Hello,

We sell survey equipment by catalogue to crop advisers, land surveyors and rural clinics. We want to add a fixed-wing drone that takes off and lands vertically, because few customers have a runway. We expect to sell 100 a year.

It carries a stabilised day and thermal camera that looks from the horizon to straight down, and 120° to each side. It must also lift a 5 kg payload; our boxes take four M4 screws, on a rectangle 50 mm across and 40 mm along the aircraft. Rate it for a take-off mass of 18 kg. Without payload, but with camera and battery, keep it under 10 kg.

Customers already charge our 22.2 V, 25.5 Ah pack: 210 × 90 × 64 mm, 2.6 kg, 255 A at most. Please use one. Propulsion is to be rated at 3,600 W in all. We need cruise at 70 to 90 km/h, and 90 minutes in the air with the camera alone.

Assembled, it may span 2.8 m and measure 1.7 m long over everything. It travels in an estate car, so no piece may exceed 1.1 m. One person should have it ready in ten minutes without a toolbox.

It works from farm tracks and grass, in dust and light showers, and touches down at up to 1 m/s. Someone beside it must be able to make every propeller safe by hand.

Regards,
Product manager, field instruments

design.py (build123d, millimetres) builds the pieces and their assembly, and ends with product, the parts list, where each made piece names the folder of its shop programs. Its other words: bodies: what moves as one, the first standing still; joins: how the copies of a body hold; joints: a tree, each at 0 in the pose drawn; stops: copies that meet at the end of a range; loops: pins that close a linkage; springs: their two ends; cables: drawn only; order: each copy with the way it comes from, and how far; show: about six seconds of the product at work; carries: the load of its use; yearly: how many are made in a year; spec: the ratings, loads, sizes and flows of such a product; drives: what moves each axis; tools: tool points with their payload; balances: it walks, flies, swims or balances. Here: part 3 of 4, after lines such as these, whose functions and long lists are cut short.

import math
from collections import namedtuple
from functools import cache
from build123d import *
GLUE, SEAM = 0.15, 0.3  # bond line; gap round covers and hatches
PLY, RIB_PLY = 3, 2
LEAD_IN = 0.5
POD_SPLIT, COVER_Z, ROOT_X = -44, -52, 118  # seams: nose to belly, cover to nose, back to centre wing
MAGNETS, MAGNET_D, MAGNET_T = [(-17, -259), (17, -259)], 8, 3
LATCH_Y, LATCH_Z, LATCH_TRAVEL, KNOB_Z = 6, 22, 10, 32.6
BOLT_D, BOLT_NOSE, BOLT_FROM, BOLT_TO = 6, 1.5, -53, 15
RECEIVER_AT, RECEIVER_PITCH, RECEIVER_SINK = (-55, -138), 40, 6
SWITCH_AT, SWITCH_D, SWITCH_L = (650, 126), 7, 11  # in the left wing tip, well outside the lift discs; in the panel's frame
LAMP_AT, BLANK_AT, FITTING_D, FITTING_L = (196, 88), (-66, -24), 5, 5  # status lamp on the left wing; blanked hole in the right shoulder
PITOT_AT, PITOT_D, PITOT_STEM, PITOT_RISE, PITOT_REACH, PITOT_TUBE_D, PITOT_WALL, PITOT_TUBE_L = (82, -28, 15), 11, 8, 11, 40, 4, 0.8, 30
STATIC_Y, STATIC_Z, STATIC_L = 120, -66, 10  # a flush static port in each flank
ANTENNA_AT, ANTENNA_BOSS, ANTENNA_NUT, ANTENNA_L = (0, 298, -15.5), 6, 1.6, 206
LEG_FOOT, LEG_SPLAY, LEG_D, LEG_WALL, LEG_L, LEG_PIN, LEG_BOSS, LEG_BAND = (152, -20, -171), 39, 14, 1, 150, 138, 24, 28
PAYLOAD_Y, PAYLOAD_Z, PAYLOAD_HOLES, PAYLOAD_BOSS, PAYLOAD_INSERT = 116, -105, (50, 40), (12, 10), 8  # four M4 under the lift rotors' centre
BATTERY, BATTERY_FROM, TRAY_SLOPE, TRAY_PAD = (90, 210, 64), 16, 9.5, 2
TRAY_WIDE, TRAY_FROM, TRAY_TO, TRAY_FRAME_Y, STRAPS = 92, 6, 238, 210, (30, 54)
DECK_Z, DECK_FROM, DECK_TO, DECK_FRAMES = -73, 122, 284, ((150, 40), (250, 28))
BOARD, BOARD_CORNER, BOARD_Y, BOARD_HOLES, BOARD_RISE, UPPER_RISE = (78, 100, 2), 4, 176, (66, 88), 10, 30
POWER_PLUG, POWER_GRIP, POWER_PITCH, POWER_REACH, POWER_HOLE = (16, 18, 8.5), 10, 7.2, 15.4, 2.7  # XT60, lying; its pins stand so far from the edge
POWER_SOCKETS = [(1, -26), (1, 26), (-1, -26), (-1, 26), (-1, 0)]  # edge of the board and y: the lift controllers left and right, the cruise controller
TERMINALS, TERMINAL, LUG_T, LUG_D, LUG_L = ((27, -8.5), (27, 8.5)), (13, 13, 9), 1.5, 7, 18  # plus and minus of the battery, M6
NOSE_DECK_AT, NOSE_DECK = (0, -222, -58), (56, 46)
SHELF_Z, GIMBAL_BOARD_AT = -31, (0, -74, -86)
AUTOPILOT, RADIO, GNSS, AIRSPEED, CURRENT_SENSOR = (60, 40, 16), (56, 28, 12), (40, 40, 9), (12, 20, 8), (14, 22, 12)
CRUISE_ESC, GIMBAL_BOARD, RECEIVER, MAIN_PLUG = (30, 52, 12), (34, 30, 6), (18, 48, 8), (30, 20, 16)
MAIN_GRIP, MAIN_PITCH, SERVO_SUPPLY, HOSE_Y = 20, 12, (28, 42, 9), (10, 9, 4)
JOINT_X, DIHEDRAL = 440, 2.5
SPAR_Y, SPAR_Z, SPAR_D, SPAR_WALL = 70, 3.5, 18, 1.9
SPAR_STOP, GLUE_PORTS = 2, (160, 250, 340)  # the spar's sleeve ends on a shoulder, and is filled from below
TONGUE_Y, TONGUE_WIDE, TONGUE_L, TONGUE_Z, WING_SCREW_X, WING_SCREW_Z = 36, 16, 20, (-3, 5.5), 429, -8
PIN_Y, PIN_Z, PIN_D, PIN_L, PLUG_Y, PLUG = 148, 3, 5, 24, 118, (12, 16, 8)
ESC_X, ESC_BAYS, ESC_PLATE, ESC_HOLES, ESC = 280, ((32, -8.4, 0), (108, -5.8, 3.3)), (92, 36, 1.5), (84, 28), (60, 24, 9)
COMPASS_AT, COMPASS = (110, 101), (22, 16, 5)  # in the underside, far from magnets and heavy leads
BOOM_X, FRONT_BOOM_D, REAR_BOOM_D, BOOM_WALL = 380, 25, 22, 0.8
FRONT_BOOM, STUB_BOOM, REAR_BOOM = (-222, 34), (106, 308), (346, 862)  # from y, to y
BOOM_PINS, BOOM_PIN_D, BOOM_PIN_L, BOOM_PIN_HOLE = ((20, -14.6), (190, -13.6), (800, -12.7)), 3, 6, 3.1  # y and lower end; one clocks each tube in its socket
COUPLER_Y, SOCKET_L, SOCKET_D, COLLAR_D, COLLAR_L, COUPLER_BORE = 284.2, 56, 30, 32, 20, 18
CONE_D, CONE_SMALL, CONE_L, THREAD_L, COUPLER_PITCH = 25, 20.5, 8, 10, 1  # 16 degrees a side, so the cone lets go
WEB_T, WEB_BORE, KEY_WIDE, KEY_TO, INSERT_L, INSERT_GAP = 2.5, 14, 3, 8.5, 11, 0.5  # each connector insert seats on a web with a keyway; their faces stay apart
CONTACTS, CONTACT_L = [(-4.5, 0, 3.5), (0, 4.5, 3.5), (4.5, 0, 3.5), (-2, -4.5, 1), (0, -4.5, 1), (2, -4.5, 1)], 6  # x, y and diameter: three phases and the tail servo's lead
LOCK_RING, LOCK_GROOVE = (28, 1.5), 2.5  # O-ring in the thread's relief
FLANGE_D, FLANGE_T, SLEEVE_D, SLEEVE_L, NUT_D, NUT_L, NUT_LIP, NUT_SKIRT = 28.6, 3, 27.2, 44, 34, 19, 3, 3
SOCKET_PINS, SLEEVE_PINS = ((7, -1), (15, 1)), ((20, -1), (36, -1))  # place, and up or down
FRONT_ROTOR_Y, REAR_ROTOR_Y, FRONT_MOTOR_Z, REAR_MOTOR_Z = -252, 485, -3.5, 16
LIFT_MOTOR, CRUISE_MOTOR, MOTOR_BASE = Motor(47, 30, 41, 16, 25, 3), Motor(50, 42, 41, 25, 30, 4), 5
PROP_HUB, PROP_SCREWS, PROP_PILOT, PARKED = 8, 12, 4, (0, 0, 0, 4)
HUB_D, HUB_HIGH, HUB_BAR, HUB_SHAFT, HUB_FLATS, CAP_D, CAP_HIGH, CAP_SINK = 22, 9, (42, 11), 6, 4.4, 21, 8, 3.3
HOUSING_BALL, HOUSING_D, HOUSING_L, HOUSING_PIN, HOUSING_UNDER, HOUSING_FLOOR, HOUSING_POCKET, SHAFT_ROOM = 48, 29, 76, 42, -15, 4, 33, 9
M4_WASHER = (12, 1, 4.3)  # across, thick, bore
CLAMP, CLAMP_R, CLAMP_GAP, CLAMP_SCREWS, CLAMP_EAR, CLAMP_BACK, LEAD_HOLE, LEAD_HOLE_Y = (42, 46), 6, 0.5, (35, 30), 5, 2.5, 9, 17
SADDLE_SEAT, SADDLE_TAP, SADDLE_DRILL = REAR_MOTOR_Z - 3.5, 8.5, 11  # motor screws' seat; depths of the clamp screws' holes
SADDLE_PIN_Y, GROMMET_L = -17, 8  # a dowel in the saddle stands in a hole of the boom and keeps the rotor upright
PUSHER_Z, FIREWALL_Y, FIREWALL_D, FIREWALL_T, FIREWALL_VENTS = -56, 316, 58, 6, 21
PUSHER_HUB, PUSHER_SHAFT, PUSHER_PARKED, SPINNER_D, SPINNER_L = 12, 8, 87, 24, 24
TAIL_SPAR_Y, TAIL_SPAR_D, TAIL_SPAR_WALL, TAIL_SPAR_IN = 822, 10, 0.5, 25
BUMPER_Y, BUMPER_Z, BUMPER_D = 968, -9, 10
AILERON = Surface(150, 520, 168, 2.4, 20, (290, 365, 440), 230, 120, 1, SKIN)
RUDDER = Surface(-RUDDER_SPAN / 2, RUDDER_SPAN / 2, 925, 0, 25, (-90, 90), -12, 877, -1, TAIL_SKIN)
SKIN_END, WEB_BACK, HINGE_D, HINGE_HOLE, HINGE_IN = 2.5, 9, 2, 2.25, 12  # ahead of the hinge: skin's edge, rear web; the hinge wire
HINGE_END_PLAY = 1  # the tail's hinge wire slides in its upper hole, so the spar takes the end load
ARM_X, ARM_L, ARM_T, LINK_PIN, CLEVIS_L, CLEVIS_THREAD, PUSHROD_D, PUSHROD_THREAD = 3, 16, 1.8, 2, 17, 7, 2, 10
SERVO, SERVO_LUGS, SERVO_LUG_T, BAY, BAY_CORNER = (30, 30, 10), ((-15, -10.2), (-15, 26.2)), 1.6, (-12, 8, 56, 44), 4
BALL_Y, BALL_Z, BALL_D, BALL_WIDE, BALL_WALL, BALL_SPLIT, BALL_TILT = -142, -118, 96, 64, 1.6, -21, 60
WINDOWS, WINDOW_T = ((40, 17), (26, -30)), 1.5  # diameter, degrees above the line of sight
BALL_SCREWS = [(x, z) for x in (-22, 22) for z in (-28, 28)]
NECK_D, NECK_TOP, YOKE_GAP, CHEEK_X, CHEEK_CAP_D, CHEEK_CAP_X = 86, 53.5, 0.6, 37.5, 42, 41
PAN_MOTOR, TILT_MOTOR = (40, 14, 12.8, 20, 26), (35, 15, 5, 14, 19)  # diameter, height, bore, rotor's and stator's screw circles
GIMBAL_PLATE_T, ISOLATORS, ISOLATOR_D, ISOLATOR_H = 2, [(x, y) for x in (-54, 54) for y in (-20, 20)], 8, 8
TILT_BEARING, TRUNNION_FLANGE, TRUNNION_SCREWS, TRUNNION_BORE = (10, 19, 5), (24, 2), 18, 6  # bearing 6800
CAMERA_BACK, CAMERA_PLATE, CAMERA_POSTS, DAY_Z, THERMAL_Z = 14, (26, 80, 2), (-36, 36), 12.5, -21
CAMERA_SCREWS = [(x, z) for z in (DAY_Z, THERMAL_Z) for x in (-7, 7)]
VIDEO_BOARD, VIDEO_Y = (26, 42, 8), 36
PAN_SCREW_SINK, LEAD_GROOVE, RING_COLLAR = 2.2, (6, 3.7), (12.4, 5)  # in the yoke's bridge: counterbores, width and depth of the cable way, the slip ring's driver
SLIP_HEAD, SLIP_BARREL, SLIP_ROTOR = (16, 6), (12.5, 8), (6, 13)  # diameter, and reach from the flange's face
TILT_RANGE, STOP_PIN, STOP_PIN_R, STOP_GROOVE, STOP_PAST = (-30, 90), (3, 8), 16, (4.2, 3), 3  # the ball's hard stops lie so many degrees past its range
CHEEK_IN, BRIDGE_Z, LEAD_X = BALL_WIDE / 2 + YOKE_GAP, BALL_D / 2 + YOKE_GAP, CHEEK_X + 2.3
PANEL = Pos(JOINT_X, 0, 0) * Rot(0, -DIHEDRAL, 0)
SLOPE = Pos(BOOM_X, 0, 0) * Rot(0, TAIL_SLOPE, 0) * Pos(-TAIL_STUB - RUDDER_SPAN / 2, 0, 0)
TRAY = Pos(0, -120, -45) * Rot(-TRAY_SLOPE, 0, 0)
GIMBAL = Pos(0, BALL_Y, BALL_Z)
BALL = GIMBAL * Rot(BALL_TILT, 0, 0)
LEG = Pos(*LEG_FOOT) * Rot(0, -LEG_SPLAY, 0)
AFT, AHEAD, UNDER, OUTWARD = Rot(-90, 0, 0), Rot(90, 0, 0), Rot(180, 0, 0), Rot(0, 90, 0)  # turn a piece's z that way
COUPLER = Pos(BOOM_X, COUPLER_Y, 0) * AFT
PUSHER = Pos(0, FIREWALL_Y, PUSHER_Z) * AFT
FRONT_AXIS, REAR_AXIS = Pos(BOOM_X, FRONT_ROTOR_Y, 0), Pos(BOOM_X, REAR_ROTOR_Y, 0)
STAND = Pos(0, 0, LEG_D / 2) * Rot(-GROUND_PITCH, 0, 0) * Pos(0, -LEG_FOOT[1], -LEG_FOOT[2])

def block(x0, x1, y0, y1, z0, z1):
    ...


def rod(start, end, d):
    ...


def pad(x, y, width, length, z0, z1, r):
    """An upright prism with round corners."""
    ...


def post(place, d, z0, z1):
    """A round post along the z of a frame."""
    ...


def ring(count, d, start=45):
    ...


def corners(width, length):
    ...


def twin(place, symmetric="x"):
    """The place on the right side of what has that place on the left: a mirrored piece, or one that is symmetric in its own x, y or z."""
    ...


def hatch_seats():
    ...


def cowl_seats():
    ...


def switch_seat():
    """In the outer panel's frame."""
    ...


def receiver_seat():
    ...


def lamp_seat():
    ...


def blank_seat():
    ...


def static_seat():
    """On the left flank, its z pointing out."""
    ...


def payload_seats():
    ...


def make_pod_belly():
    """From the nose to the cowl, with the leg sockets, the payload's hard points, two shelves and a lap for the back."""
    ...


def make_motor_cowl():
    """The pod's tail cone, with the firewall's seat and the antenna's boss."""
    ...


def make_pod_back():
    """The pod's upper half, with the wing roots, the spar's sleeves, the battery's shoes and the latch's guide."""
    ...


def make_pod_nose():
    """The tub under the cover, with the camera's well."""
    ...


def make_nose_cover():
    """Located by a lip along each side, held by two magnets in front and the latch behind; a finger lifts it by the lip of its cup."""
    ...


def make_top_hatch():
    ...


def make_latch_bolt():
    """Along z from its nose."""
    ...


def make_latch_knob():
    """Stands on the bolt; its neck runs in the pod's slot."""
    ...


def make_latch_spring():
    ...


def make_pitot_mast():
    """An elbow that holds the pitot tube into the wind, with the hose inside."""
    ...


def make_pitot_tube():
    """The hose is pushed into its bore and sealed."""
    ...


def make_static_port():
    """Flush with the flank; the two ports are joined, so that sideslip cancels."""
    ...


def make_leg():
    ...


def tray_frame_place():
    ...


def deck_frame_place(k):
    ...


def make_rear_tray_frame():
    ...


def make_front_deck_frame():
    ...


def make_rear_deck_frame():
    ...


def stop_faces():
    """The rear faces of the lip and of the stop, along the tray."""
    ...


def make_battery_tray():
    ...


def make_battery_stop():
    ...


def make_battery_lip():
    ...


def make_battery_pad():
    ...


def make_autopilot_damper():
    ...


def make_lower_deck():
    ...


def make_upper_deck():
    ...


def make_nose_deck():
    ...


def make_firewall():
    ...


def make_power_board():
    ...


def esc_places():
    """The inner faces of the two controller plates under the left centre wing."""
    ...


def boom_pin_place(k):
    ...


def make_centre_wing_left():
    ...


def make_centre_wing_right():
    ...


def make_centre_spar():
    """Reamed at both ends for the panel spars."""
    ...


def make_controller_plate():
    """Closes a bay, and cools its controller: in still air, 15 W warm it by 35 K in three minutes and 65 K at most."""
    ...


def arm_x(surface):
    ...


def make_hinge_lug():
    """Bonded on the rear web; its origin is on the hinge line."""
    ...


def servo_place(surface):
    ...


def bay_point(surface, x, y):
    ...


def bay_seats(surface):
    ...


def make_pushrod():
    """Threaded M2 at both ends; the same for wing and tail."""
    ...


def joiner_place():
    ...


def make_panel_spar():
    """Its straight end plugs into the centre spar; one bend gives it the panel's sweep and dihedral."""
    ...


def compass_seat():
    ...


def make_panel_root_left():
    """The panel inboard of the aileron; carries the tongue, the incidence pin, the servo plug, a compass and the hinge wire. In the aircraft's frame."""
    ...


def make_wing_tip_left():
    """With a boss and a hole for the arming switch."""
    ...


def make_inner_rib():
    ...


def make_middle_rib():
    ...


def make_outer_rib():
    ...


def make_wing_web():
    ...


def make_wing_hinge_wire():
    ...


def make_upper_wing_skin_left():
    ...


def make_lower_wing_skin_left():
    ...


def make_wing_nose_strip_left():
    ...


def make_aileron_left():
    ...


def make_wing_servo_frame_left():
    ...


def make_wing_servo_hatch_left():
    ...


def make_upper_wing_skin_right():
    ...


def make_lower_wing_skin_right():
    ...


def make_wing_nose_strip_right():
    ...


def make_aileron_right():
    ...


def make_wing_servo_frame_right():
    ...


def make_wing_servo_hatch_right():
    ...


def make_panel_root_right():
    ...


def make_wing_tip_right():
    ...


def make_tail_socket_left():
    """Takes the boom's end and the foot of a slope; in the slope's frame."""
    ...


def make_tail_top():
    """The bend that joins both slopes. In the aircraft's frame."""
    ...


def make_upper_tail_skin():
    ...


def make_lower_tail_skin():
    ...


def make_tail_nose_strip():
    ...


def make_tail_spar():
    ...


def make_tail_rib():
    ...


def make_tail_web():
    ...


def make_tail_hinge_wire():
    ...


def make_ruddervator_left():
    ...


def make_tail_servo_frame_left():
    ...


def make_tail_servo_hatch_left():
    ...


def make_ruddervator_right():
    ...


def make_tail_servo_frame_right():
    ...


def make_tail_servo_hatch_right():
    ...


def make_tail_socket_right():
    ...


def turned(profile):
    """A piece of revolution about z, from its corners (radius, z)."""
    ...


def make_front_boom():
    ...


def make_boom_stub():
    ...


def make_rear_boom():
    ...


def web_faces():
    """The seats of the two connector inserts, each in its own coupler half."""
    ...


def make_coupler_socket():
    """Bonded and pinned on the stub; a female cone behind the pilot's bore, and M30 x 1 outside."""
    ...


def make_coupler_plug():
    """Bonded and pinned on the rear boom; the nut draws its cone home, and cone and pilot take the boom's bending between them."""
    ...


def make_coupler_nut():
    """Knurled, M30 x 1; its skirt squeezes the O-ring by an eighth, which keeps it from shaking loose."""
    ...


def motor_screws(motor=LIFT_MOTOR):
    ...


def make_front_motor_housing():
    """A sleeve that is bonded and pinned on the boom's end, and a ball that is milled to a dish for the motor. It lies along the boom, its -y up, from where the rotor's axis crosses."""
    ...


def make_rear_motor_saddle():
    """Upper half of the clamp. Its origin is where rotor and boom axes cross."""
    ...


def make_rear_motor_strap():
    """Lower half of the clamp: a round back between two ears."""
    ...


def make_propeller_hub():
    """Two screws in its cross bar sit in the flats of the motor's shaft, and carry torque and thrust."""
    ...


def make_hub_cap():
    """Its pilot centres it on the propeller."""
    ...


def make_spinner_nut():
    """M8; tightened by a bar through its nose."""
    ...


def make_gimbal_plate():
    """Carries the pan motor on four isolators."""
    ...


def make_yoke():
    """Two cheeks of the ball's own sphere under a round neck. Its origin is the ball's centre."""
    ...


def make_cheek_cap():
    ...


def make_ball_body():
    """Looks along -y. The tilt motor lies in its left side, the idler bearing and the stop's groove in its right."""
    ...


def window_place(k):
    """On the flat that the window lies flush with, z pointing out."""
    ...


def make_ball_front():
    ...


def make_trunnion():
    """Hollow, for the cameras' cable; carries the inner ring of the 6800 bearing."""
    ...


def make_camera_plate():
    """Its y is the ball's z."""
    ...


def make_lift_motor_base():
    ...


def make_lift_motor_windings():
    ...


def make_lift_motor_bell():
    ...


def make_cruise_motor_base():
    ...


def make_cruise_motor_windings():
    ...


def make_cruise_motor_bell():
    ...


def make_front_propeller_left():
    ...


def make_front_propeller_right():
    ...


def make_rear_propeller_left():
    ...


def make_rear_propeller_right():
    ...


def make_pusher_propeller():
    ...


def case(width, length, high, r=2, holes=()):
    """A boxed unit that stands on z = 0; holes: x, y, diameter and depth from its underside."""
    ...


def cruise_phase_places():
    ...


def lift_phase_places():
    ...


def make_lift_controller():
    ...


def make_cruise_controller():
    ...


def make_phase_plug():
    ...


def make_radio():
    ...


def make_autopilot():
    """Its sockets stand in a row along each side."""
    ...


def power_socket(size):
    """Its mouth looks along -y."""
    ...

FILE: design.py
def power_plug(size, grip):
    width, length, high = size
    with BuildPart() as plug:
        add(Pos(0, -(length + grip) / 2, 0) * case(width, grip, high))
        add(block(1.98 - width / 2, width / 2 - 1.98, -length / 2 - 1, -0.5, 1.5, high - 1.5))
    return plug.part


def make_battery_terminal():
    with BuildPart() as terminal:
        add(case(*TERMINAL, 1))
        add(post(Pos(), 6, 1, TERMINAL[2]), mode=Mode.SUBTRACT)  # M6
    return terminal.part


def make_battery_lug():
    """Its barrel lies along +x."""
    with BuildPart() as lug:
        add([post(Pos(), 12, 0, LUG_T), block(0, LUG_L - 8, -LUG_D / 2 + 0.5, LUG_D / 2 - 0.5, 0, LUG_T), rod((LUG_L - 10, 0, LUG_D / 2 - 0.5), (LUG_L, 0, LUG_D / 2 - 0.5), LUG_D)])
        add(post(Pos(), 6.4, -1, 3), mode=Mode.SUBTRACT)
    return lug.part


def boom_insert(way):
    """Its shoulder lies on z = 0, its sockets (1) or pins (-1) look along way, and its keyed tail passes the coupler's web."""
    r, tail = COUPLER_BORE / 2 - 0.1, WEB_BORE / 2 - 0.05
    outline = [(0, -WEB_T), (tail, -WEB_T), (tail, 0), (r - LEAD_IN, 0), (r, LEAD_IN), (r, INSERT_L - LEAD_IN), (r - LEAD_IN, INSERT_L), (0, INSERT_L)]
    with BuildPart() as insert:
        add(turned([(radius, way * z) for radius, z in outline]))
        add(block(0, KEY_TO - 0.1, 0.03 - KEY_WIDE / 2, KEY_WIDE / 2 - 0.03, *sorted((0, -way * WEB_T))))
        add([post(Pos(x, y), d, way * INSERT_L, way * INSERT_L - CONTACT_L) for x, y, d in CONTACTS], mode=Mode.SUBTRACT if way > 0 else Mode.ADD)
    return insert.part


def panel_fitting(d, length, button):
    """A flanged switch, lamp or plug that goes into its hole from outside."""
    r = d / 2
    return turned([(0, -length), (r, -length), (r, 0), (r + 0.7, 0), (r + 0.7, 0.6), (r - 1, 0.6), (r - 1, 0.6 + button), (0, 0.6 + button)])


def make_battery_strap():
    low = -TRAY_PAD - PLY
    with BuildPart() as strap:
        with BuildSketch(Plane.XZ):
            with Locations((0, (BATTERY[2] + low) / 2)):
                RectangleRounded(TRAY_WIDE + 2.4, BATTERY[2] - low + 2.4, 1.2)
                Rectangle(TRAY_WIDE, BATTERY[2] - low, mode=Mode.SUBTRACT)
        extrude(amount=10, both=True)
    return strap.part


def make_servo_case():
    """Lies flat; the output leaves its +x face on the x axis."""
    with BuildPart() as servo:
        add(pad(-SERVO[0] / 2, 8, *SERVO[:2], -SERVO[2] / 2, SERVO[2] / 2, 1.5))
        add(pad(-SERVO[0] / 2, 8, 8, 42.5, -SERVO_LUG_T / 2, SERVO_LUG_T / 2, 1.5))
        add([post(Pos(x, y), 2.3, -2, 2) for x, y in SERVO_LUGS], mode=Mode.SUBTRACT)
        add(post(OUTWARD, 5.1, -4, 1), mode=Mode.SUBTRACT)
    return servo.part


def make_servo_arm():
    """The output shaft with its arm, which hangs along -z."""
    with BuildPart() as arm:
        with BuildSketch(Plane.YZ.offset(ARM_X)):
            Circle(3.8)
            Polygon((3.2, 0), (-3.2, 0), (-2.5, -ARM_L), (2.5, -ARM_L), align=None)
            with Locations((0, -ARM_L)):
                Circle(2.6)
                Circle(LINK_PIN / 2 + 0.03, mode=Mode.SUBTRACT)
        extrude(amount=ARM_T / 2, both=True)
        add(post(OUTWARD, 5, -3.95, ARM_X))
    return arm.part


def make_clevis():
    """Its pin lies on x, and its barrel along +y."""
    with BuildPart() as clevis:
        add([rod((0, 7, 0), (0, CLEVIS_L, 0), 4.4), OUTWARD * pad(0, 3, 4, 11, -2.1, 2.1, 1.8)])
        add([block(-1.05, 1.05, -4, 7, -3, 3), post(OUTWARD, LINK_PIN - 0.03, -3, 3), rod((0, 9, 0), (0, CLEVIS_L, 0), PUSHROD_D)], mode=Mode.SUBTRACT)
    return clevis.part


def make_clevis_pin():
    return turned([(0, -2.4), (LINK_PIN / 2, -2.4), (LINK_PIN / 2, 2.1), (1.6, 2.1), (1.6, 2.6), (0, 2.6)])


def gimbal_motor(sizes, rotor):
    """A flat hollow-shaft motor with its bearings and encoder; the rotor's face is z = 0, the stator's the top."""
    d, high, bore, rotor_circle, stator_circle = sizes
    r, flange = d / 2, high - 4.2
    if rotor:
        outline = [(bore / 2, 0), (r - 1, 0), (r, 1), (r, flange - 0.4), (r - 2.5, flange - 0.4), (r - 2.5, 4), (bore / 2 + 1.5, 4), (bore / 2 + 1.5, flange), (bore / 2, flange)]
        holes = [post(Pos(x, y), 2.5, 0, 3.9) for x, y in ring(4, rotor_circle)]
    else:
        outline = [(bore / 2, high), (bore / 2, flange + 0.05), (bore / 2 + 1.55, flange + 0.05), (bore / 2 + 1.55, 4.05), (r - 2.8, 4.05), (r - 2.8, flange), (r, flange), (r, high)]
        holes = [post(Pos(x, y), 2.5, high - 4.6, high) for x, y in ring(4, stator_circle)]
    with BuildPart() as half:
        add(turned(outline))
        add(holes, mode=Mode.SUBTRACT)
    return half.part


def make_slip_ring_body():
    """A 12.5 mm capsule; its head lies on z = 0, and the leads leave it sideways."""
    (head, high), (barrel, deep), bore = SLIP_HEAD, SLIP_BARREL, SLIP_ROTOR[0] / 2 + 0.05
    return turned([(bore, -deep), (barrel / 2, -deep), (barrel / 2, 0), (head / 2, 0), (head / 2, high), (0, high), (0, -3), (bore, -3)])


def make_slip_ring_rotor():
    """Its leads leave its lower end."""
    d, deep = SLIP_ROTOR
    return turned([(0, -deep), (d / 2, -deep), (d / 2, -3.05), (0, -3.05)])


def camera(wide, body, lens_d, lens):
    """Its back lies on z = 0, with two M2.5 holes."""
    with BuildPart() as unit:
        add([case(wide, wide, body, 2, [(x, 0, 2.5, 5) for x in (-7, 7)]), post(Pos(), lens_d, body - 1, body + lens)])
        add(post(Pos(), lens_d - 4, body + lens - 1, body + lens), mode=Mode.SUBTRACT)
    return unit.part


def make_antenna():
    """Its SMA plug screws onto the socket."""
    return turned([(3.175, 0), (6, 0), (6, 26), (5.4, 30), (5, 105), (2.2, ANTENNA_L - 2), (1.2, ANTENNA_L), (0, ANTENNA_L), (0, 7), (3.175, 7)])


def make_antenna_socket():
    """SMA, 1/4-36; z = 0 is the outer face of its boss."""
    return turned([(0, 7.5), (3.175, 7.5), (3.175, -ANTENNA_BOSS), (4.5, -ANTENNA_BOSS), (4.5, -ANTENNA_BOSS - 2), (3, -ANTENNA_BOSS - 2), (3, -ANTENNA_BOSS - 9), (0, -ANTENNA_BOSS - 9)])


def make_antenna_nut():
    with BuildPart() as nut:
        add(hexagon(8, 0, ANTENNA_NUT))
        add(post(Pos(), 6.35, -1, 5), mode=Mode.SUBTRACT)
    return nut.part


def make_lock_ring():
    bore, cord = LOCK_RING
    with BuildPart() as o_ring:
        Torus((bore + cord) / 2, cord / 2)
    return o_ring.part


def make_wing_screw():
    """A coin turns it by its slot."""
    with BuildPart() as part:
        add(turned([(0, -12), (2, -12), (2, 0), (8, 0), (8, 3.5), (0, 3.5)]))
        add(block(-9, 9, -1, 1, 2, 4), mode=Mode.SUBTRACT)
    return part.part


def rubber_foot(d, stem, length):
    with BuildPart() as foot:
        add(Solid.make_sphere(d / 2, angle2=0))
        add(post(Pos(), stem, 0, length))
    return foot.part


def make_isolator():
    """Rubber between two plates, with an M3 stud below and an M3 hole above."""
    r = ISOLATOR_D / 2
    return turned([(0, -5), (1.5, -5), (1.5, 0), (r, 0), (r, ISOLATOR_H), (1.5, ISOLATOR_H), (1.5, ISOLATOR_H - 4.6), (0, ISOLATOR_H - 4.6)])


def hexagon(across, z0, z1):
    with BuildPart() as prism:
        with BuildSketch(Plane.XY.offset(z0)):
            RegularPolygon(across / 2, 6, major_radius=False)
        extrude(amount=z1 - z0)
    return prism.part


def screw(d, length, head):
    """head: its outline (radius, z) from the bearing face up."""
    top = head[-1][1]
    with BuildPart() as part:
        add(turned([(0, -length), (d * 0.38, -length), (d / 2, d * 0.12 - length), (d / 2, 0), *head, (0, top)]))
        add(hexagon(d * 0.7, top * 0.45, top + 1), mode=Mode.SUBTRACT)
    return part.part


def cap_screw(d, length):
    r = {2.5: 2.25, 3: 2.75, 4: 3.5}[d]
    return screw(d, length, [(r, 0), (r, d * 0.9), (r - d * 0.09, d)])


def button_screw(d, length):
    r, high = {2.5: (2.35, 1.4), 3: (2.85, 1.65), 6: (5.25, 3.3)}[d]
    return screw(d, length, [(r, 0), (r, 0.25), (r * 0.8, high * 0.65), (r * 0.47, high)])


def tapping_screw(length):
    with BuildPart() as part:
        add(turned([(0, -length), (0.2, -length), (1.1, 1.76 - length), (1.1, 0), (2.1, 0), (2.1, 1.06), (1.4, 1.83), (0, 1.83)]))
        add([block(-1.1, 1.1, -0.25, 0.25, 0.8, 2), block(-0.25, 0.25, -1.1, 1.1, 0.8, 2)], mode=Mode.SUBTRACT)
    return part.part


def make_lock_nut():
    with BuildPart() as nut:
        add([hexagon(5.5, 0, 2.4), post(Pos(), 5.2, 2, 4)])
        add(post(Pos(), 3, -1, 5), mode=Mode.SUBTRACT)
    return nut.part


def standoff(length, stud):
    with BuildPart() as part:
        add(hexagon(5.5, 0, length))
        add(post(Pos(), 3, length - 8 if stud else 0, length), mode=Mode.SUBTRACT)
        if stud:
            add(post(Pos(), 3, -stud, 0))
    return part.part


def heat_set_insert(d, length):
    return turned([(d / 2, 0), (d / 2 + 0.5, 0), (d / 2 + 0.5, -length), (d / 2, -length)])


def disc(d, thick, bore=0.0):
    return turned([(bore / 2, 0), (d / 2, 0), (d / 2, thick), (bore / 2, thick)])


# ---------------------------------------------------------------- places

SURFACES = ((AILERON, PANEL), (RUDDER, SLOPE))
MOTORS = [Pos(side * BOOM_X, y, z) for side in (1, -1) for y, z in ((FRONT_ROTOR_Y, FRONT_MOTOR_Z), (REAR_ROTOR_Y, REAR_MOTOR_Z))]  # left front, left rear, right front, right rear
BELLS = [place * Rot(0, 0, angle) for place, angle in zip(MOTORS, PARKED)]
HUBS = [place * Pos(0, 0, LIFT_MOTOR.high) for place in BELLS]
PROPS = [place * Pos(0, 0, HUB_HIGH) for place in HUBS]
HOUSING_AT = FRONT_AXIS * AFT
PUSHER_SEAT = PUSHER * Pos(0, 0, CRUISE_MOTOR.high)
PLUG_AT = COUPLER * Pos(0, 0, SOCKET_L + SEAM)
BOARD_AT = Pos(0, BOARD_Y, DECK_Z + BOARD_RISE)
POWER_SOCKETS_AT = [BOARD_AT * Pos(edge * (BOARD[0] - POWER_PLUG[1]) / 2, y, BOARD[2]) * Rot(0, 0, 90 * edge) for edge, y in POWER_SOCKETS]
LUGS_AT = [BOARD_AT * Pos(x, y, BOARD[2] + TERMINAL[2]) for x, y in TERMINALS]
UPPER_DECK = BOARD_AT * Pos(0, 0, BOARD[2] + UPPER_RISE)
AUTOPILOT_AT, RADIO_AT, SERVO_SUPPLY_AT = UPPER_DECK * Pos(0, -14, PLY + 3), UPPER_DECK * Pos(0, 27, PLY), UPPER_DECK * Pos(-6, 0, 0) * UNDER
CRUISE_ESC_AT, HOSE_Y_AT = Pos(0, 255, DECK_Z), Pos(20, 127, DECK_Z)
MAIN_PLUG_AT, SENSOR_AT, AIRSPEED_AT = Pos(65, -30, SHELF_Z), Pos(59, 8, SHELF_Z), Pos(81, -2, SHELF_Z)
PAN_AT = GIMBAL * Pos(0, 0, NECK_TOP)
PLATE_AT = PAN_AT * Pos(0, 0, PAN_MOTOR[1])
TILT_AT = OUTWARD * Pos(0, 0, CHEEK_IN - TILT_MOTOR[1])
CAMERAS = BALL * Pos(0, CAMERA_BACK, 0) * AHEAD
TRUNNION_AT = GIMBAL * OUTWARD * Pos(0, 0, -CHEEK_X)
BEARING_AT = GIMBAL * OUTWARD * Pos(0, 0, -BALL_WIDE / 2)


def fitted(piece, *places):
    return [STAND * place * piece for place in places]


def both(piece, *places, symmetric="x"):
    """Copies at these places on the left side, then at their twins on the right."""
    return fitted(piece, *places, *(twin(place, symmetric) for place in places))


def placed(piece, place=Pos()):
    return STAND * place * piece


def link_pin(surface, end):
    """The pushrod's front (0) or rear (1) pin."""
    return Pos(arm_x(surface), (surface.servo_y, surface.y)[end], surface.z - ARM_L)


if __name__ == "__main__":
    tapping, tapping_long = tapping_screw(6.5), tapping_screw(9.5)
    hub, hub_cap = make_propeller_hub(), make_hub_cap()
    holes = corners(*BOARD_HOLES)
    assembly = Compound(children=[
        # pod
        placed(make_pod_belly()),  # Pod belly-1
        placed(make_pod_back()),  # Pod back-1
        placed(make_pod_nose()),  # Pod nose-1
        placed(make_motor_cowl()),  # Motor cowl-1
        *fitted(tapping, *cowl_seats()),  # Cowl screw
        placed(make_nose_cover()),  # Nose cover-1
        placed(make_top_hatch()),  # Top hatch-1
        *fitted(tapping, *hatch_seats()),  # Top hatch screw
        *fitted(disc(MAGNET_D, MAGNET_T), *[Pos(x, y, z) for z in (COVER_Z - MAGNET_T, COVER_Z) for x, y in MAGNETS]),  # Magnet
        placed(make_latch_bolt(), Pos(0, BOLT_FROM, LATCH_Z) * AFT),  # Latch bolt-1
        placed(make_latch_spring(), Pos(0, BOLT_TO, LATCH_Z) * AFT),  # Latch spring-1
        placed(make_latch_knob(), Pos(0, LATCH_Y, LATCH_Z + BOLT_D / 2)),  # Latch knob-1
        placed(button_screw(3, 16), Pos(0, LATCH_Y, KNOB_Z + 3)),  # Latch screw-1
        *both(make_leg(), LEG),  # Leg
        *both(rubber_foot(LEG_D, LEG_D - 2 * LEG_WALL + 0.6, 12), LEG),  # Leg foot
        *both(cap_screw(3, 30), LEG * Pos(0, -LEG_BOSS / 2, LEG_PIN) * AHEAD),  # Leg screw
        *both(make_lock_nut(), LEG * Pos(0, LEG_BOSS / 2, LEG_PIN) * AFT),  # Leg nut
        *fitted(heat_set_insert(4, PAYLOAD_INSERT), *payload_seats()),  # Payload insert

        placed(make_pitot_mast(), Pos(*PITOT_AT)),  # Pitot mast-1
        placed(make_pitot_tube(), Pos(*PITOT_AT) * Pos(0, 18 - PITOT_REACH, PITOT_RISE) * AHEAD),  # Pitot tube-1
        *both(make_static_port(), static_seat() * Pos(0, 0, -STATIC_L)),  # Static port
        placed(case(*HOSE_Y, 1), HOSE_Y_AT),  # Static hose connector-1
        placed(make_antenna_socket(), Pos(*ANTENNA_AT)),  # Antenna socket-1
        placed(make_antenna_nut(), Pos(*ANTENNA_AT)),  # Antenna nut-1
        placed(make_antenna(), Pos(*ANTENNA_AT) * Pos(0, 0, ANTENNA_NUT)),  # Antenna-1
        placed(panel_fitting(SWITCH_D, SWITCH_L, 1), PANEL * switch_seat()),  # Arming switch-1
        placed(panel_fitting(FITTING_D, FITTING_L, 1), lamp_seat()),  # Status lamp-1
        placed(panel_fitting(FITTING_D, FITTING_L, 0.4), blank_seat()),  # Blanking plug-1
        # battery bay and electronics
        placed(make_rear_tray_frame(), tray_frame_place()),  # Rear tray frame-1
        placed(make_battery_tray(), TRAY * Pos(0, 0, -TRAY_PAD - PLY)),  # Battery tray-1
        placed(make_battery_lip(), TRAY * Pos(0, stop_faces()[0], -TRAY_PAD) * AHEAD),  # Battery lip-1
        placed(make_battery_stop(), TRAY * Pos(0, stop_faces()[1], -TRAY_PAD) * AHEAD),  # Battery stop-1
        placed(make_battery_pad(), TRAY * Pos(0, BATTERY_FROM + BATTERY[1] / 2, -TRAY_PAD)),  # Battery pad-1
        placed(case(*BATTERY, 4), TRAY * Pos(0, BATTERY_FROM + BATTERY[1] / 2, 0)),  # Battery-1
        *fitted(make_battery_strap(), *[TRAY * Pos(0, y, 0) for y in STRAPS]),  # Battery strap
        placed(power_socket(MAIN_PLUG), MAIN_PLUG_AT),  # Battery socket-1
        placed(power_plug(MAIN_PLUG, MAIN_GRIP), MAIN_PLUG_AT),  # Battery plug-1
        placed(case(*CURRENT_SENSOR), SENSOR_AT),  # Current sensor-1
        placed(case(*AIRSPEED), AIRSPEED_AT),  # Airspeed sensor-1
        placed(make_front_deck_frame(), deck_frame_place(0)),  # Front deck frame-1
        placed(make_rear_deck_frame(), deck_frame_place(1)),  # Rear deck frame-1
        placed(make_lower_deck(), Pos(0, 0, DECK_Z - PLY)),  # Lower deck-1
        *fitted(standoff(BOARD_RISE, 0), *[BOARD_AT * Pos(x, y, -BOARD_RISE) for x, y in holes]),  # Short standoff
        placed(make_power_board(), BOARD_AT),  # Power board-1
        *fitted(power_socket(POWER_PLUG), *POWER_SOCKETS_AT),  # Power socket
        *fitted(power_plug(POWER_PLUG, POWER_GRIP), *POWER_SOCKETS_AT),  # Power plug
        *fitted(make_battery_terminal(), *[place * Pos(0, 0, -TERMINAL[2]) for place in LUGS_AT]),  # Battery terminal
        *fitted(make_battery_lug(), *LUGS_AT),  # Battery lug
        *fitted(button_screw(6, 8), *[place * Pos(0, 0, LUG_T) for place in LUGS_AT]),  # Terminal screw
        *fitted(standoff(UPPER_RISE, 6), *[BOARD_AT * Pos(x, y, BOARD[2]) for x, y in holes]),  # Long standoff
        placed(make_upper_deck(), UPPER_DECK),  # Upper deck-1
        *fitted(button_screw(3, 8), *[place for x, y in holes for place in (Pos(x, BOARD_Y + y, DECK_Z - PLY) * UNDER, UPPER_DECK * Pos(x, y, PLY))]),  # Deck screw
        placed(make_autopilot_damper(), AUTOPILOT_AT * Pos(0, 0, -3)),  # Autopilot damper-1
        placed(make_autopilot(), AUTOPILOT_AT),  # Autopilot-1
        placed(make_radio(), RADIO_AT),  # Radio-1
        placed(case(*SERVO_SUPPLY), SERVO_SUPPLY_AT),  # Servo supply-1
        placed(make_cruise_controller(), CRUISE_ESC_AT),  # Cruise controller-1
        *fitted(make_phase_plug(), *[CRUISE_ESC_AT * place for place in cruise_phase_places()]),  # Cruise phase plug
        placed(make_nose_deck(), Pos(*NOSE_DECK_AT) * Pos(0, 0, -PLY)),  # Nose deck-1
        placed(case(*GNSS, 8), Pos(*NOSE_DECK_AT)),  # Satellite receiver-1
        placed(case(*RECEIVER, 2, [(0, side * RECEIVER_PITCH / 2, 3, 5) for side in (-1, 1)]), receiver_seat() * Pos(0, 0, -RECEIVER_SINK) * UNDER),  # Control receiver-1
        *fitted(button_screw(3, 8), *[receiver_seat() * Pos(0, side * RECEIVER_PITCH / 2, -2) for side in (-1, 1)]),  # Receiver screw
        # pusher
        placed(make_firewall(), PUSHER * Pos(0, 0, -FIREWALL_T)),  # Firewall-1
        placed(make_cruise_motor_base(), PUSHER * Rot(0, 0, 45)),  # Cruise motor base-1
        placed(make_cruise_motor_windings(), PUSHER * Rot(0, 0, 45)),  # Cruise motor windings-1
        placed(make_cruise_motor_bell(), PUSHER),  # Cruise motor bell-1
        *fitted(disc(*M4_WASHER), *[PUSHER * Pos(x, y, -FIREWALL_T) * UNDER for x, y in ring(4, CRUISE_MOTOR.circle, 0)]),  # Cruise motor washer
        *fitted(cap_screw(4, 12), *[PUSHER * Pos(x, y, -FIREWALL_T - M4_WASHER[1]) * UNDER for x, y in ring(4, CRUISE_MOTOR.circle, 0)]),  # Cruise motor screw
        placed(make_pusher_propeller(), PUSHER_SEAT * Pos(0, 0, PUSHER_HUB) * UNDER * Rot(0, 0, PUSHER_PARKED)),  # Pusher propeller-1
        placed(make_spinner_nut(), PUSHER_SEAT * Pos(0, 0, PUSHER_HUB)),  # Spinner nut-1
        # centre wing
        placed(make_centre_spar(), Pos(SPAR_STOP + 0.5 - JOINT_X, SPAR_Y, SPAR_Z) * OUTWARD),  # Centre spar-1
        placed(make_centre_wing_left()),  # Centre wing left-1
        placed(make_centre_wing_right()),  # Centre wing right-1
        *both(make_controller_plate(), *esc_places()),  # Controller plate
        *both(make_lift_controller(), *esc_places(), symmetric="y"),  # Lift controller
        *both(make_phase_plug(), *[bay * place for bay in esc_places() for place in lift_phase_places()]),  # Lift phase plug
        *both(tapping, *[place * Pos(x, y, -ESC_PLATE[2]) * UNDER for place in esc_places() for x, y in corners(*ESC_HOLES)]),  # Controller plate screw
        *both(case(*PLUG, 0.6), Pos(JOINT_X - PLUG[0] / 2, PLUG_Y, SPAR_Z - PLUG[2] / 2)),  # Wing socket
        *both(make_wing_screw(), Pos(WING_SCREW_X, TONGUE_Y, WING_SCREW_Z) * UNDER),  # Wing screw
        # booms
        *both(make_front_boom(), Pos(BOOM_X, FRONT_BOOM[0], 0) * AFT),  # Front boom
        *both(make_boom_stub(), Pos(BOOM_X, STUB_BOOM[0], 0) * AFT),  # Boom stub
        *both(make_rear_boom(), Pos(BOOM_X, REAR_BOOM[0], 0) * AFT),  # Rear boom
        *both(disc(BOOM_PIN_D, BOOM_PIN_L), *map(boom_pin_place, range(len(BOOM_PINS)))),  # Boom pin
        *both(make_coupler_socket(), COUPLER),  # Coupler socket
        *both(make_coupler_plug(), PLUG_AT),  # Coupler plug
        *both(make_coupler_nut(), PLUG_AT * Pos(0, 0, FLANGE_T)),  # Coupler nut
        *both(make_lock_ring(), COUPLER * Pos(0, 0, SOCKET_L - THREAD_L - LOCK_GROOVE / 2)),  # Coupler O-ring
        *both(cap_screw(3, 6), *[COUPLER * Pos(0, -side * COLLAR_D / 2, z) * Rot(90 * side, 0, 0) for z, side in SOCKET_PINS]),  # Socket pin screw
        *both(cap_screw(2.5, 4), *[PLUG_AT * Pos(0, -side * SLEEVE_D / 2, z) * Rot(90 * side, 0, 0) for z, side in SLEEVE_PINS]),  # Plug pin screw
        *both(boom_insert(1), COUPLER * Pos(0, 0, web_faces()[0])),  # Boom socket insert
        *both(boom_insert(-1), PLUG_AT * Pos(0, 0, web_faces()[1])),  # Boom plug insert
        # lift drives
        *both(make_front_motor_housing(), HOUSING_AT),  # Front motor housing
        *both(cap_screw(3, 5), *[FRONT_AXIS * Pos(side * HOUSING_D / 2, HOUSING_PIN, 0) * Rot(0, 90 * side, 0) for side in (1, -1)]),  # Housing pin screw
        *both(cap_screw(3, 8), *[MOTORS[0] * Pos(x, y, -HOUSING_FLOOR) * UNDER for x, y in motor_screws()]),  # Front motor screw
        *both(make_rear_motor_saddle(), REAR_AXIS),  # Rear motor saddle
        *both(disc(BOOM_PIN_D, BOOM_PIN_L), REAR_AXIS * Pos(0, SADDLE_PIN_Y, REAR_MOTOR_Z - 0.5 - BOOM_PIN_L)),  # Saddle pin
        *both(make_rear_motor_strap(), REAR_AXIS),  # Rear motor strap
        *both(cap_screw(3, 12), *[REAR_AXIS * Pos(x, y, -CLAMP_GAP - CLAMP_EAR) * UNDER for x, y in corners(*CLAMP_SCREWS)]),  # Strap screw
        *both(cap_screw(3, 8), *[REAR_AXIS * Pos(x, y, SADDLE_SEAT) * UNDER for x, y in motor_screws()]),  # Rear motor screw
        *both(disc(LEAD_HOLE, GROMMET_L, LEAD_HOLE - 1.6), HOUSING_AT * Pos(0, -FRONT_MOTOR_Z, HOUSING_BALL / 2 + 1), REAR_AXIS * Pos(0, LEAD_HOLE_Y, REAR_MOTOR_Z - GROMMET_L)),  # Lead grommet
        *fitted(make_lift_motor_base(), *MOTORS),  # Lift motor base
        *fitted(make_lift_motor_windings(), *MOTORS),  # Lift motor windings
        *fitted(make_lift_motor_bell(), *BELLS),  # Lift motor bell
        *fitted(hub, HUBS[0], HUBS[3]),  # Black hub
        *fitted(hub, HUBS[1], HUBS[2]),  # Red hub
        *fitted(hub_cap, *[PROPS[k] * Pos(0, 0, PROP_HUB) for k in (0, 3)]),  # Black hub cap
        *fitted(hub_cap, *[PROPS[k] * Pos(0, 0, PROP_HUB) for k in (1, 2)]),  # Red hub cap
        *fitted(cap_screw(3, 20), *[place * Pos(side * (HUB_FLATS / 2 + 20), 0, HUB_HIGH / 2) * Rot(0, 90 * side, 0) for place in HUBS for side in (1, -1)]),  # Hub screw
        *fitted(cap_screw(3, 20), *[place * Pos(0, side * PROP_SCREWS / 2, PROP_HUB + CAP_HIGH - CAP_SINK) for place in PROPS for side in (1, -1)]),  # Propeller screw
        placed(make_front_propeller_left(), PROPS[0]),  # Front propeller left-1
        placed(make_rear_propeller_left(), PROPS[1]),  # Rear propeller left-1
        placed(make_front_propeller_right(), PROPS[2]),  # Front propeller right-1
        placed(make_rear_propeller_right(), PROPS[3]),  # Rear propeller right-1
        # outer panels
        *both(make_panel_spar(), joiner_place()),  # Panel spar
        placed(make_panel_root_left()),  # Panel root left-1
        placed(make_panel_root_right()),  # Panel root right-1
        *both(heat_set_insert(4, 6), Pos(WING_SCREW_X, TONGUE_Y, TONGUE_Z[0]) * UNDER),  # Tongue insert
        *both(disc(PIN_D, PIN_L), Pos(JOINT_X - PIN_L / 2 - 1, PIN_Y, PIN_Z) * OUTWARD, symmetric="y"),  # Incidence pin
        *both(case(*PLUG, 0.6), Pos(JOINT_X + PLUG[0] / 2, PLUG_Y, SPAR_Z - PLUG[2] / 2)),  # Wing plug
        *both(case(*COMPASS), compass_seat() * Pos(0, 0, -COMPASS[2])),  # Compass
        *both(make_inner_rib(), PANEL * Pos(AILERON.ribs[0], 0, 0)),  # Inner rib
        *both(make_middle_rib(), PANEL * Pos(AILERON.ribs[1], 0, 0)),  # Middle rib
        *both(make_outer_rib(), PANEL * Pos(AILERON.ribs[2], 0, 0)),  # Outer rib
        *both(make_wing_web(), PANEL * Pos(0, AILERON.y - WEB_BACK - RIB_PLY / 2, 0), symmetric="y"),  # Wing web
        placed(make_wing_nose_strip_left(), PANEL),  # Wing nose strip left-1
        placed(make_wing_nose_strip_right(), twin(PANEL)),  # Wing nose strip right-1
        placed(make_upper_wing_skin_left(), PANEL),  # Upper wing skin left-1
        placed(make_upper_wing_skin_right(), twin(PANEL)),  # Upper wing skin right-1
        placed(make_lower_wing_skin_left(), PANEL),  # Lower wing skin left-1
        placed(make_lower_wing_skin_right(), twin(PANEL)),  # Lower wing skin right-1
        placed(make_wing_tip_left(), PANEL),  # Wing tip left-1
        placed(make_wing_tip_right(), twin(PANEL)),  # Wing tip right-1
        placed(make_aileron_left(), PANEL),  # Aileron left-1
        placed(make_aileron_right(), twin(PANEL)),  # Aileron right-1
        *both(make_wing_hinge_wire(), PANEL * Pos(0.5, AILERON.y, AILERON.z) * OUTWARD),  # Wing hinge wire
        placed(make_wing_servo_frame_left(), PANEL),  # Wing servo frame left-1
        placed(make_wing_servo_frame_right(), twin(PANEL)),  # Wing servo frame right-1
        placed(make_wing_servo_hatch_left(), PANEL),  # Wing servo hatch left-1
        placed(make_wing_servo_hatch_right(), twin(PANEL)),  # Wing servo hatch right-1
        # tail
        placed(make_tail_top()),  # Tail top-1
        placed(make_tail_socket_left(), SLOPE),  # Tail socket left-1
        placed(make_tail_socket_right(), twin(SLOPE)),  # Tail socket right-1
        *both(make_tail_spar(), SLOPE * Pos(RUDDER.x0 - TAIL_SPAR_IN, TAIL_SPAR_Y, 0) * OUTWARD),  # Tail spar
        *both(make_tail_rib(), *[SLOPE * Pos(x, 0, 0) for x in RUDDER.ribs]),  # Tail rib
        *both(make_tail_web(), SLOPE * Pos(0, RUDDER.y - WEB_BACK - RIB_PLY / 2, 0)),  # Tail web
        *both(make_tail_nose_strip(), SLOPE),  # Tail nose strip
        *both(make_upper_tail_skin(), SLOPE),  # Upper tail skin
        *both(make_lower_tail_skin(), SLOPE),  # Lower tail skin
        placed(make_ruddervator_left(), SLOPE),  # Ruddervator left-1
        placed(make_ruddervator_right(), twin(SLOPE)),  # Ruddervator right-1
        *both(make_tail_hinge_wire(), SLOPE * Pos(RUDDER.x0 - HINGE_IN + HINGE_END_PLAY, RUDDER.y, 0) * OUTWARD),  # Tail hinge wire
        placed(make_tail_servo_frame_left(), SLOPE),  # Tail servo frame left-1
        placed(make_tail_servo_frame_right(), twin(SLOPE)),  # Tail servo frame right-1
        placed(make_tail_servo_hatch_left(), SLOPE),  # Tail servo hatch left-1
        placed(make_tail_servo_hatch_right(), twin(SLOPE)),  # Tail servo hatch right-1
        *both(rubber_foot(BUMPER_D, 4, 6), Pos(BOOM_X, BUMPER_Y, BUMPER_Z)),  # Tail bumper
        # servos and linkages: left wing, left tail, right wing, right tail
        *both(make_hinge_lug(), *[frame * Pos((s.x0 + s.x1) / 2, s.y, s.z) for s, frame in SURFACES]),  # Hinge lug
        *both(make_servo_case(), *[frame * servo_place(s) for s, frame in SURFACES], symmetric="z"),  # Servo case
        *both(make_servo_arm(), *[frame * Pos(s.servo_x, s.servo_y, s.z) * Rot(0, 0, 90 - 90 * s.way) for s, frame in SURFACES], symmetric="y"),  # Servo arm
        *both(tapping, *[frame * Pos(*bay_point(s, *lug), s.z - SERVO_LUG_T / 2) * UNDER for s, frame in SURFACES for lug in SERVO_LUGS]),  # Servo screw
        *both(tapping, *[frame * place for s, frame in SURFACES for place in bay_seats(s)]),  # Servo hatch screw
        *both(make_pushrod(), *[frame * link_pin(s, 0) * Pos(0, CLEVIS_L - CLEVIS_THREAD, 0) * AFT for s, frame in SURFACES]),  # Pushrod
        *both(make_clevis(), *[frame * link_pin(s, end) * Rot(0, 0, 180 * end) for s, frame in SURFACES for end in (0, 1)]),  # Clevis
        *both(make_clevis_pin(), *[frame * link_pin(s, end) * OUTWARD for s, frame in SURFACES for end in (0, 1)]),  # Clevis pin
        # ball camera
        placed(case(*GIMBAL_BOARD), Pos(*GIMBAL_BOARD_AT)),  # Gimbal controller-1
        *fitted(heat_set_insert(3, 6), *[PLATE_AT * Pos(x, y, -ISOLATOR_H) for x, y in ISOLATORS]),  # Isolator insert
        *fitted(make_isolator(), *[PLATE_AT * Pos(x, y, -ISOLATOR_H) for x, y in ISOLATORS]),  # Isolator
        placed(make_gimbal_plate(), PLATE_AT),  # Gimbal plate-1
        *fitted(button_screw(3, 6), *[PLATE_AT * Pos(x, y, GIMBAL_PLATE_T) for x, y in ISOLATORS]),  # Isolator screw
        placed(gimbal_motor(PAN_MOTOR, False), PAN_AT),  # Pan stator-1
        placed(gimbal_motor(PAN_MOTOR, True), PAN_AT),  # Pan rotor-1
        *fitted(button_screw(2.5, 6), *[PLATE_AT * Pos(x, y, GIMBAL_PLATE_T) for x, y in ring(4, PAN_MOTOR[4])]),  # Pan stator screw
        *fitted(button_screw(2.5, 6), *[GIMBAL * Pos(x, y, BRIDGE_Z + PAN_SCREW_SINK) * UNDER for x, y in ring(4, PAN_MOTOR[3])]),  # Pan rotor screw
        placed(make_slip_ring_body(), PLATE_AT),  # Slip ring body-1
        placed(make_slip_ring_rotor(), PLATE_AT),  # Slip ring rotor-1
        placed(make_yoke(), GIMBAL),  # Yoke-1
        *both(make_cheek_cap(), GIMBAL * OUTWARD),  # Cheek cap
        placed(gimbal_motor(TILT_MOTOR, False), GIMBAL * TILT_AT),  # Tilt stator-1
        placed(gimbal_motor(TILT_MOTOR, True), BALL * TILT_AT),  # Tilt rotor-1
        *fitted(button_screw(2.5, 8), *[GIMBAL * OUTWARD * Pos(x, y, CHEEK_X) for x, y in ring(4, TILT_MOTOR[4])]),  # Tilt stator screw
        *fitted(button_screw(2.5, 5), *[BALL * TILT_AT * Pos(x, y, -2) * UNDER for x, y in ring(4, TILT_MOTOR[3])]),  # Tilt rotor screw
        placed(make_trunnion(), TRUNNION_AT),  # Trunnion-1
        placed(disc(*STOP_PIN), TRUNNION_AT * Pos(STOP_PIN_R, 0)),  # Tilt stop pin-1
        placed(disc(TRUNNION_BORE, 13, TRUNNION_BORE - 1), TRUNNION_AT * Pos(0, 0, -TRUNNION_FLANGE[1])),  # Trunnion grommet-1
        *fitted(tapping, *[TRUNNION_AT * Pos(x, y, -TRUNNION_FLANGE[1]) * UNDER for x, y in ring(2, TRUNNION_SCREWS, 90)]),  # Trunnion screw
        placed(disc(12.9, TILT_BEARING[2], TILT_BEARING[0]), BEARING_AT),  # Tilt bearing inner ring-1
        placed(disc(TILT_BEARING[1], TILT_BEARING[2], 13), BEARING_AT),  # Tilt bearing outer ring-1
        placed(make_ball_body(), BALL),  # Ball body-1
        placed(make_ball_front(), BALL),  # Ball front-1
        *fitted(tapping_long, *[BALL * Pos(x, BALL_SPLIT - 4, z) * AHEAD for x, z in BALL_SCREWS]),  # Ball front screw
        placed(disc(WINDOWS[0][0], WINDOW_T), BALL * window_place(0) * Pos(0, 0, -WINDOW_T)),  # Day window-1
        placed(disc(WINDOWS[1][0], WINDOW_T), BALL * window_place(1) * Pos(0, 0, -WINDOW_T)),  # Thermal window-1
        placed(make_camera_plate(), CAMERAS),  # Camera plate-1
        placed(camera(26, 34, 24, 11), CAMERAS * Pos(0, DAY_Z)),  # Day camera-1
        placed(camera(21, 26, 16, 16), CAMERAS * Pos(0, THERMAL_Z)),  # Thermal camera-1
        placed(case(18, 18, 3), CAMERAS * Pos(0, -4, -CAMERA_PLATE[2]) * UNDER),  # Camera inertial sensor-1
        placed(case(*VIDEO_BOARD), BALL * Pos(0, VIDEO_Y, 0) * AHEAD),  # Video board-1
        *fitted(button_screw(2.5, 6), *[CAMERAS * Pos(x, z, -CAMERA_PLATE[2]) * UNDER for x, z in CAMERA_SCREWS]),  # Camera screw
        *fitted(tapping, *[CAMERAS * Pos(0, z) for z in CAMERA_POSTS]),  # Camera plate screw
    ])


# ---------------------------------------------------------------- product

SIDES = ("left", "right")
ROTORS = ("left front rotor", "left rear rotor", "right front rotor", "right rear rotor")
PROPELLERS = ("Front propeller left", "Rear propeller left", "Front propeller right", "Rear propeller right")
HUB_COPIES = ("Black hub{}-1", "Red hub{}-1", "Red hub{}-2", "Black hub{}-2")  # black turns clockwise seen from above, red anticlockwise
# Each control surface: joint, copy, side, sizes and frame
CONTROLS = [(f"{side} {name.lower()}", f"{name} {side}-1", k, surface, frame) for k, side in enumerate(SIDES) for name, (surface, frame) in zip(("Aileron", "Ruddervator"), SURFACES)]
X, Y, Z = Vector(1, 0, 0), Vector(0, 1, 0), Vector(0, 0, 1)
LEVEL = Pos()
PAYLOAD_KG, TAKE_OFF_KG = 5, 18
ROTOR_NEWTONS = 50  # at the motors' peak: 200 N lift the aircraft with its payload by 1.4 to 1, and the stated greatest mass by 1.1 to 1
WHITE, RED, CARBON, ALLOY = "#f4f4f6 paint", "#c8141e paint", "#141416 plastic", "aluminium"
BLACK_ANODISED, RED_ANODISED, PLUG_YELLOW = "#18181a anodised aluminium", "#c8141e anodised aluminium", "#e0b000 plastic"


def at(place, point=(0, 0, 0), side=0):
    """A point of a frame as the aircraft stands; side 1 mirrors it to the right."""
    x, y, z = (STAND * place * Pos(Vector(point))).position
    return [-x if side else x, y, z]


def way(place, direction=Z, side=0):
    return [b - a for a, b in zip(at(place, side=side), at(place, direction, side))]


def nth(name, unit=0, count=1):
    """The copies that belong to a unit (a side, a rotor, a servo) when each unit has so many."""
    return [f"{name}-{unit * count + k + 1}" for k in range(count)]


def one(name, unit=0):
    return f"{name}-{unit + 1}"


def put(copies, direction=None, travel=30, place=LEVEL, side=0):
    step = {"put": [copies] if isinstance(copies, str) else copies}
    return step | {"from": way(place, direction, side), "travel": travel} if direction else step


def steer(copies, *moves, place=LEVEL, side=0):
    return put(copies) | {"path": [way(place, move, side) for move in moves]}


def drive_in(copies, places, frame=LEVEL, side=0):
    """Screws that each go in along their own axis."""
    return [put(copy, Z, 10, frame * place, side) for copy, place in zip(copies, places)]


def made(material, finish, *names):
    return {name: {"folder": name.lower().replace(" ", "_"), "material": material, "finish": finish} for name in names}


def standard(size, *names, finish="blackened steel"):
    return {name: {"bought": size, "finish": finish} for name in names}


def unit(name, material, finish, grams, threads=()):
    return {"bought": name, "material": material, "finish": finish, "grams": grams} | ({"threads": list(threads)} if threads else {})


def thread(d, z0, z1, x=0, y=0, male=False, pitch=None):
    return {"male": male, "d": d, "pitch": pitch or {2: 0.4, 2.5: 0.45, 3: 0.5, 4: 0.7, 6: 1, 8: 1.25}[d], "from": [x, y, z0], "to": [x, y, z1]}


def outrunner(kind, name, motor, grams, shaft=()):
    screws = [thread(motor.screw, 0, MOTOR_BASE, x, y) for x, y in motor_screws(motor)]
    return {f"{kind} motor base": unit(name, ALLOY, BLACK_ANODISED, grams[0], screws), f"{kind} motor windings": unit(name, "copper", "copper", grams[1]),
            f"{kind} motor bell": unit(name, ALLOY, BLACK_ANODISED, grams[2], shaft)}


def axis_motor(kind, name, sizes, grams):
    _, high, _, rotor_circle, stator_circle = sizes
    return {f"{kind} stator": unit(name, ALLOY, BLACK_ANODISED, grams[0], [thread(2.5, high, high - 4.6, x, y) for x, y in ring(4, stator_circle)]),
            f"{kind} rotor": unit(name, ALLOY, BLACK_ANODISED, grams[1], [thread(2.5, 0, 3.9, x, y) for x, y in ring(4, rotor_circle)])}


def handed(*names):
    return [f"{name} {side}" for name in names for side in SIDES]


CAMERA_THREADS = [thread(2.5, 0, 5, x) for x in (-7, 7)]
PIECES = {
    **made("PA12", WHITE, "Pod belly", "Pod back", "Pod nose", "Motor cowl", "Nose cover", "Top hatch", "Tail top", "Yoke", "Cheek cap", "Ball body", "Ball front", "Hinge lug",
           *handed("Centre wing", "Panel root", "Wing tip", "Aileron", "Wing servo hatch", "Tail socket", "Ruddervator", "Tail servo hatch")),
    **made("PA12", "white plastic", *handed("Wing servo frame", "Tail servo frame", "Wing nose strip"), "Tail nose strip"),
    **made("PA12", RED, "Pitot mast"),
    **made("PC", WHITE, *handed("Upper wing skin", "Lower wing skin"), "Upper tail skin", "Lower tail skin"),
    **made("plywood", "plywood", "Rear tray frame", "Front deck frame", "Rear deck frame", "Battery tray", "Battery lip", "Battery stop", "Lower deck", "Upper deck",
           "Nose deck", "Firewall", "Inner rib", "Middle rib", "Outer rib", "Wing web", "Tail rib", "Tail web"),
    **made("foam", "dark grey plastic", "Battery pad", "Autopilot damper"),
    **made("aluminium 5052-H32", ALLOY, "Gimbal plate", "Camera plate"),
    **made("aluminium 7075-T6", BLACK_ANODISED, "Front boom", "Boom stub", "Rear boom", "Leg", "Coupler socket", "Coupler plug", "Coupler nut"),
    **made("aluminium 7075-T6", ALLOY, "Centre spar", "Panel spar", "Tail spar", "Wing hinge wire", "Tail hinge wire"),
    **made("aluminium 6061-T6", BLACK_ANODISED, "Front motor housing", "Rear motor saddle", "Rear motor strap", "Spinner nut", "Latch knob"),
    **made("aluminium 6061-T6", ALLOY, "Latch bolt", "Trunnion", "Controller plate"),
    **{f"{colour} {name}": {"folder": folder, "material": "aluminium 6061-T6", "finish": finish}
       for colour, finish in (("Black", BLACK_ANODISED), ("Red", RED_ANODISED)) for name, folder in (("hub", "propeller_hub"), ("hub cap", "hub_cap"))},
    **made("stainless steel 304", "stainless steel", "Pitot tube", "Static port", "Pushrod", "Latch spring"),
    **made("FR4", "green plastic", "Power board"),
    **standard("TAPPING 2.2x6.5", "Top hatch screw", "Cowl screw", "Controller plate screw", "Servo screw", "Servo hatch screw", "Trunnion screw", "Camera plate screw"),
    **standard("TAPPING 2.2x9.5", "Ball front screw"),
    **standard("ISO4762 M2.5x4", "Plug pin screw"),
    **standard("ISO4762 M3x5", "Housing pin screw", finish="stainless steel"),
    **standard("ISO4762 M3x6", "Socket pin screw"),
    **standard("ISO4762 M3x8", "Front motor screw", "Rear motor screw"),
    **standard("ISO4762 M3x12", "Strap screw"),
    **standard("ISO4762 M3x20", "Hub screw", "Propeller screw"),
    **standard("ISO4762 M3x30", "Leg screw"),
    **standard("ISO4762 M4x12", "Cruise motor screw"),
    **standard("ISO7380 M2.5x5", "Tilt rotor screw"),
    **standard("ISO7380 M2.5x6", "Pan stator screw", "Pan rotor screw", "Camera screw"),
    **standard("ISO7380 M2.5x8", "Tilt stator screw"),
    **standard("ISO7380 M3x6", "Isolator screw"),
    **standard("ISO7380 M3x8", "Deck screw", "Receiver screw"),
    **standard("ISO7380 M3x16", "Latch screw"),
    **standard("ISO7380 M6x8", "Terminal screw", finish="zinc steel"),
    **standard("ISO10511 M3", "Leg nut", finish="zinc steel"),
    **standard("ORING 28x1.5", "Coupler O-ring", finish="black rubber"),
    **standard("ISO2338 3x6", "Boom pin", "Saddle pin", finish="stainless steel"),
    **standard("ISO2338 3x8", "Tilt stop pin", finish="stainless steel"),
    **standard("ISO2338 5x24", "Incidence pin", finish="stainless steel"),
    **standard("INSERT M4x6", "Tongue insert", finish="brass"),
    **standard("INSERT M4x8", "Payload insert", finish="brass"),
    **standard("INSERT M3x6", "Isolator insert", finish="brass"),
    **standard("MAGNET 8x3", "Magnet", finish="chrome"),

    **standard("BEARING 6800", "Tilt bearing inner ring", "Tilt bearing outer ring", finish="stainless steel"),
    "Cruise motor washer": unit("large or penny washer ISO7093 M4, 12 x 1, zinc steel", "mild steel", "zinc steel", 0.77),
    "Wing screw": unit("slotted knurled thumb screw M4 x 12 with locking patch, head 16 x 3.5", "steel", "blackened steel", 6.5, [thread(4, 0, -12, male=True)]),
    "Short standoff": unit("brass board pillar M3 x 10, tapped through", "brass", "brass", 1.8, [thread(3, 0, BOARD_RISE)]),
    "Long standoff": unit("brass board pillar M3 x 30, with a 6 mm stud", "brass", "brass", 6.5, [thread(3, 0, -6, male=True), thread(3, UPPER_RISE, UPPER_RISE - 8)]),
    "Leg foot": unit("domed rubber tube plug 14, stem 12.6", "rubber", "black rubber", 2.4),
    "Lead grommet": unit("rubber sleeve grommet 9 x 7.4 x 8", "rubber", "black rubber", 0.2),
    "Trunnion grommet": unit("rubber sleeve grommet 6 x 5 x 13", "rubber", "black rubber", 0.1),
    "Tail bumper": unit("push-in rubber bumper 10", "rubber", "black rubber", 0.4),
    "Isolator": unit("silicone bobbin mount 8 x 8, M3 male-female", "silicone", "dark grey plastic", 1.5, [thread(3, 0, -5, male=True), thread(3, ISOLATOR_H, ISOLATOR_H - 4.6)]),
    "Clevis": unit("steel clevis M2", "steel", "zinc steel", 1, [thread(2, 0, 0) | {"from": [0, CLEVIS_L, 0], "to": [0, 9, 0]}]),
    "Clevis pin": unit("clevis pin 2 x 4.5", "steel", "zinc steel", 0.1),
    "Battery strap": unit("hook-and-loop battery strap 20 x 400", "webbing", "black rubber", 7) | {"flexible": True},
    "Day window": unit("coated optical window 40 x 1.5", "glass", "#0c0c14 plastic", 4.7),
    "Thermal window": unit("germanium window 26 x 1.5", "glass", "#3f7d4a plastic", 4.2),
    **outrunner("Lift", "brushless outrunner motor 4116, 360 KV, 22.2 V 650 W, 1000 W for 3 minutes", LIFT_MOTOR, (24, 102, 62)),
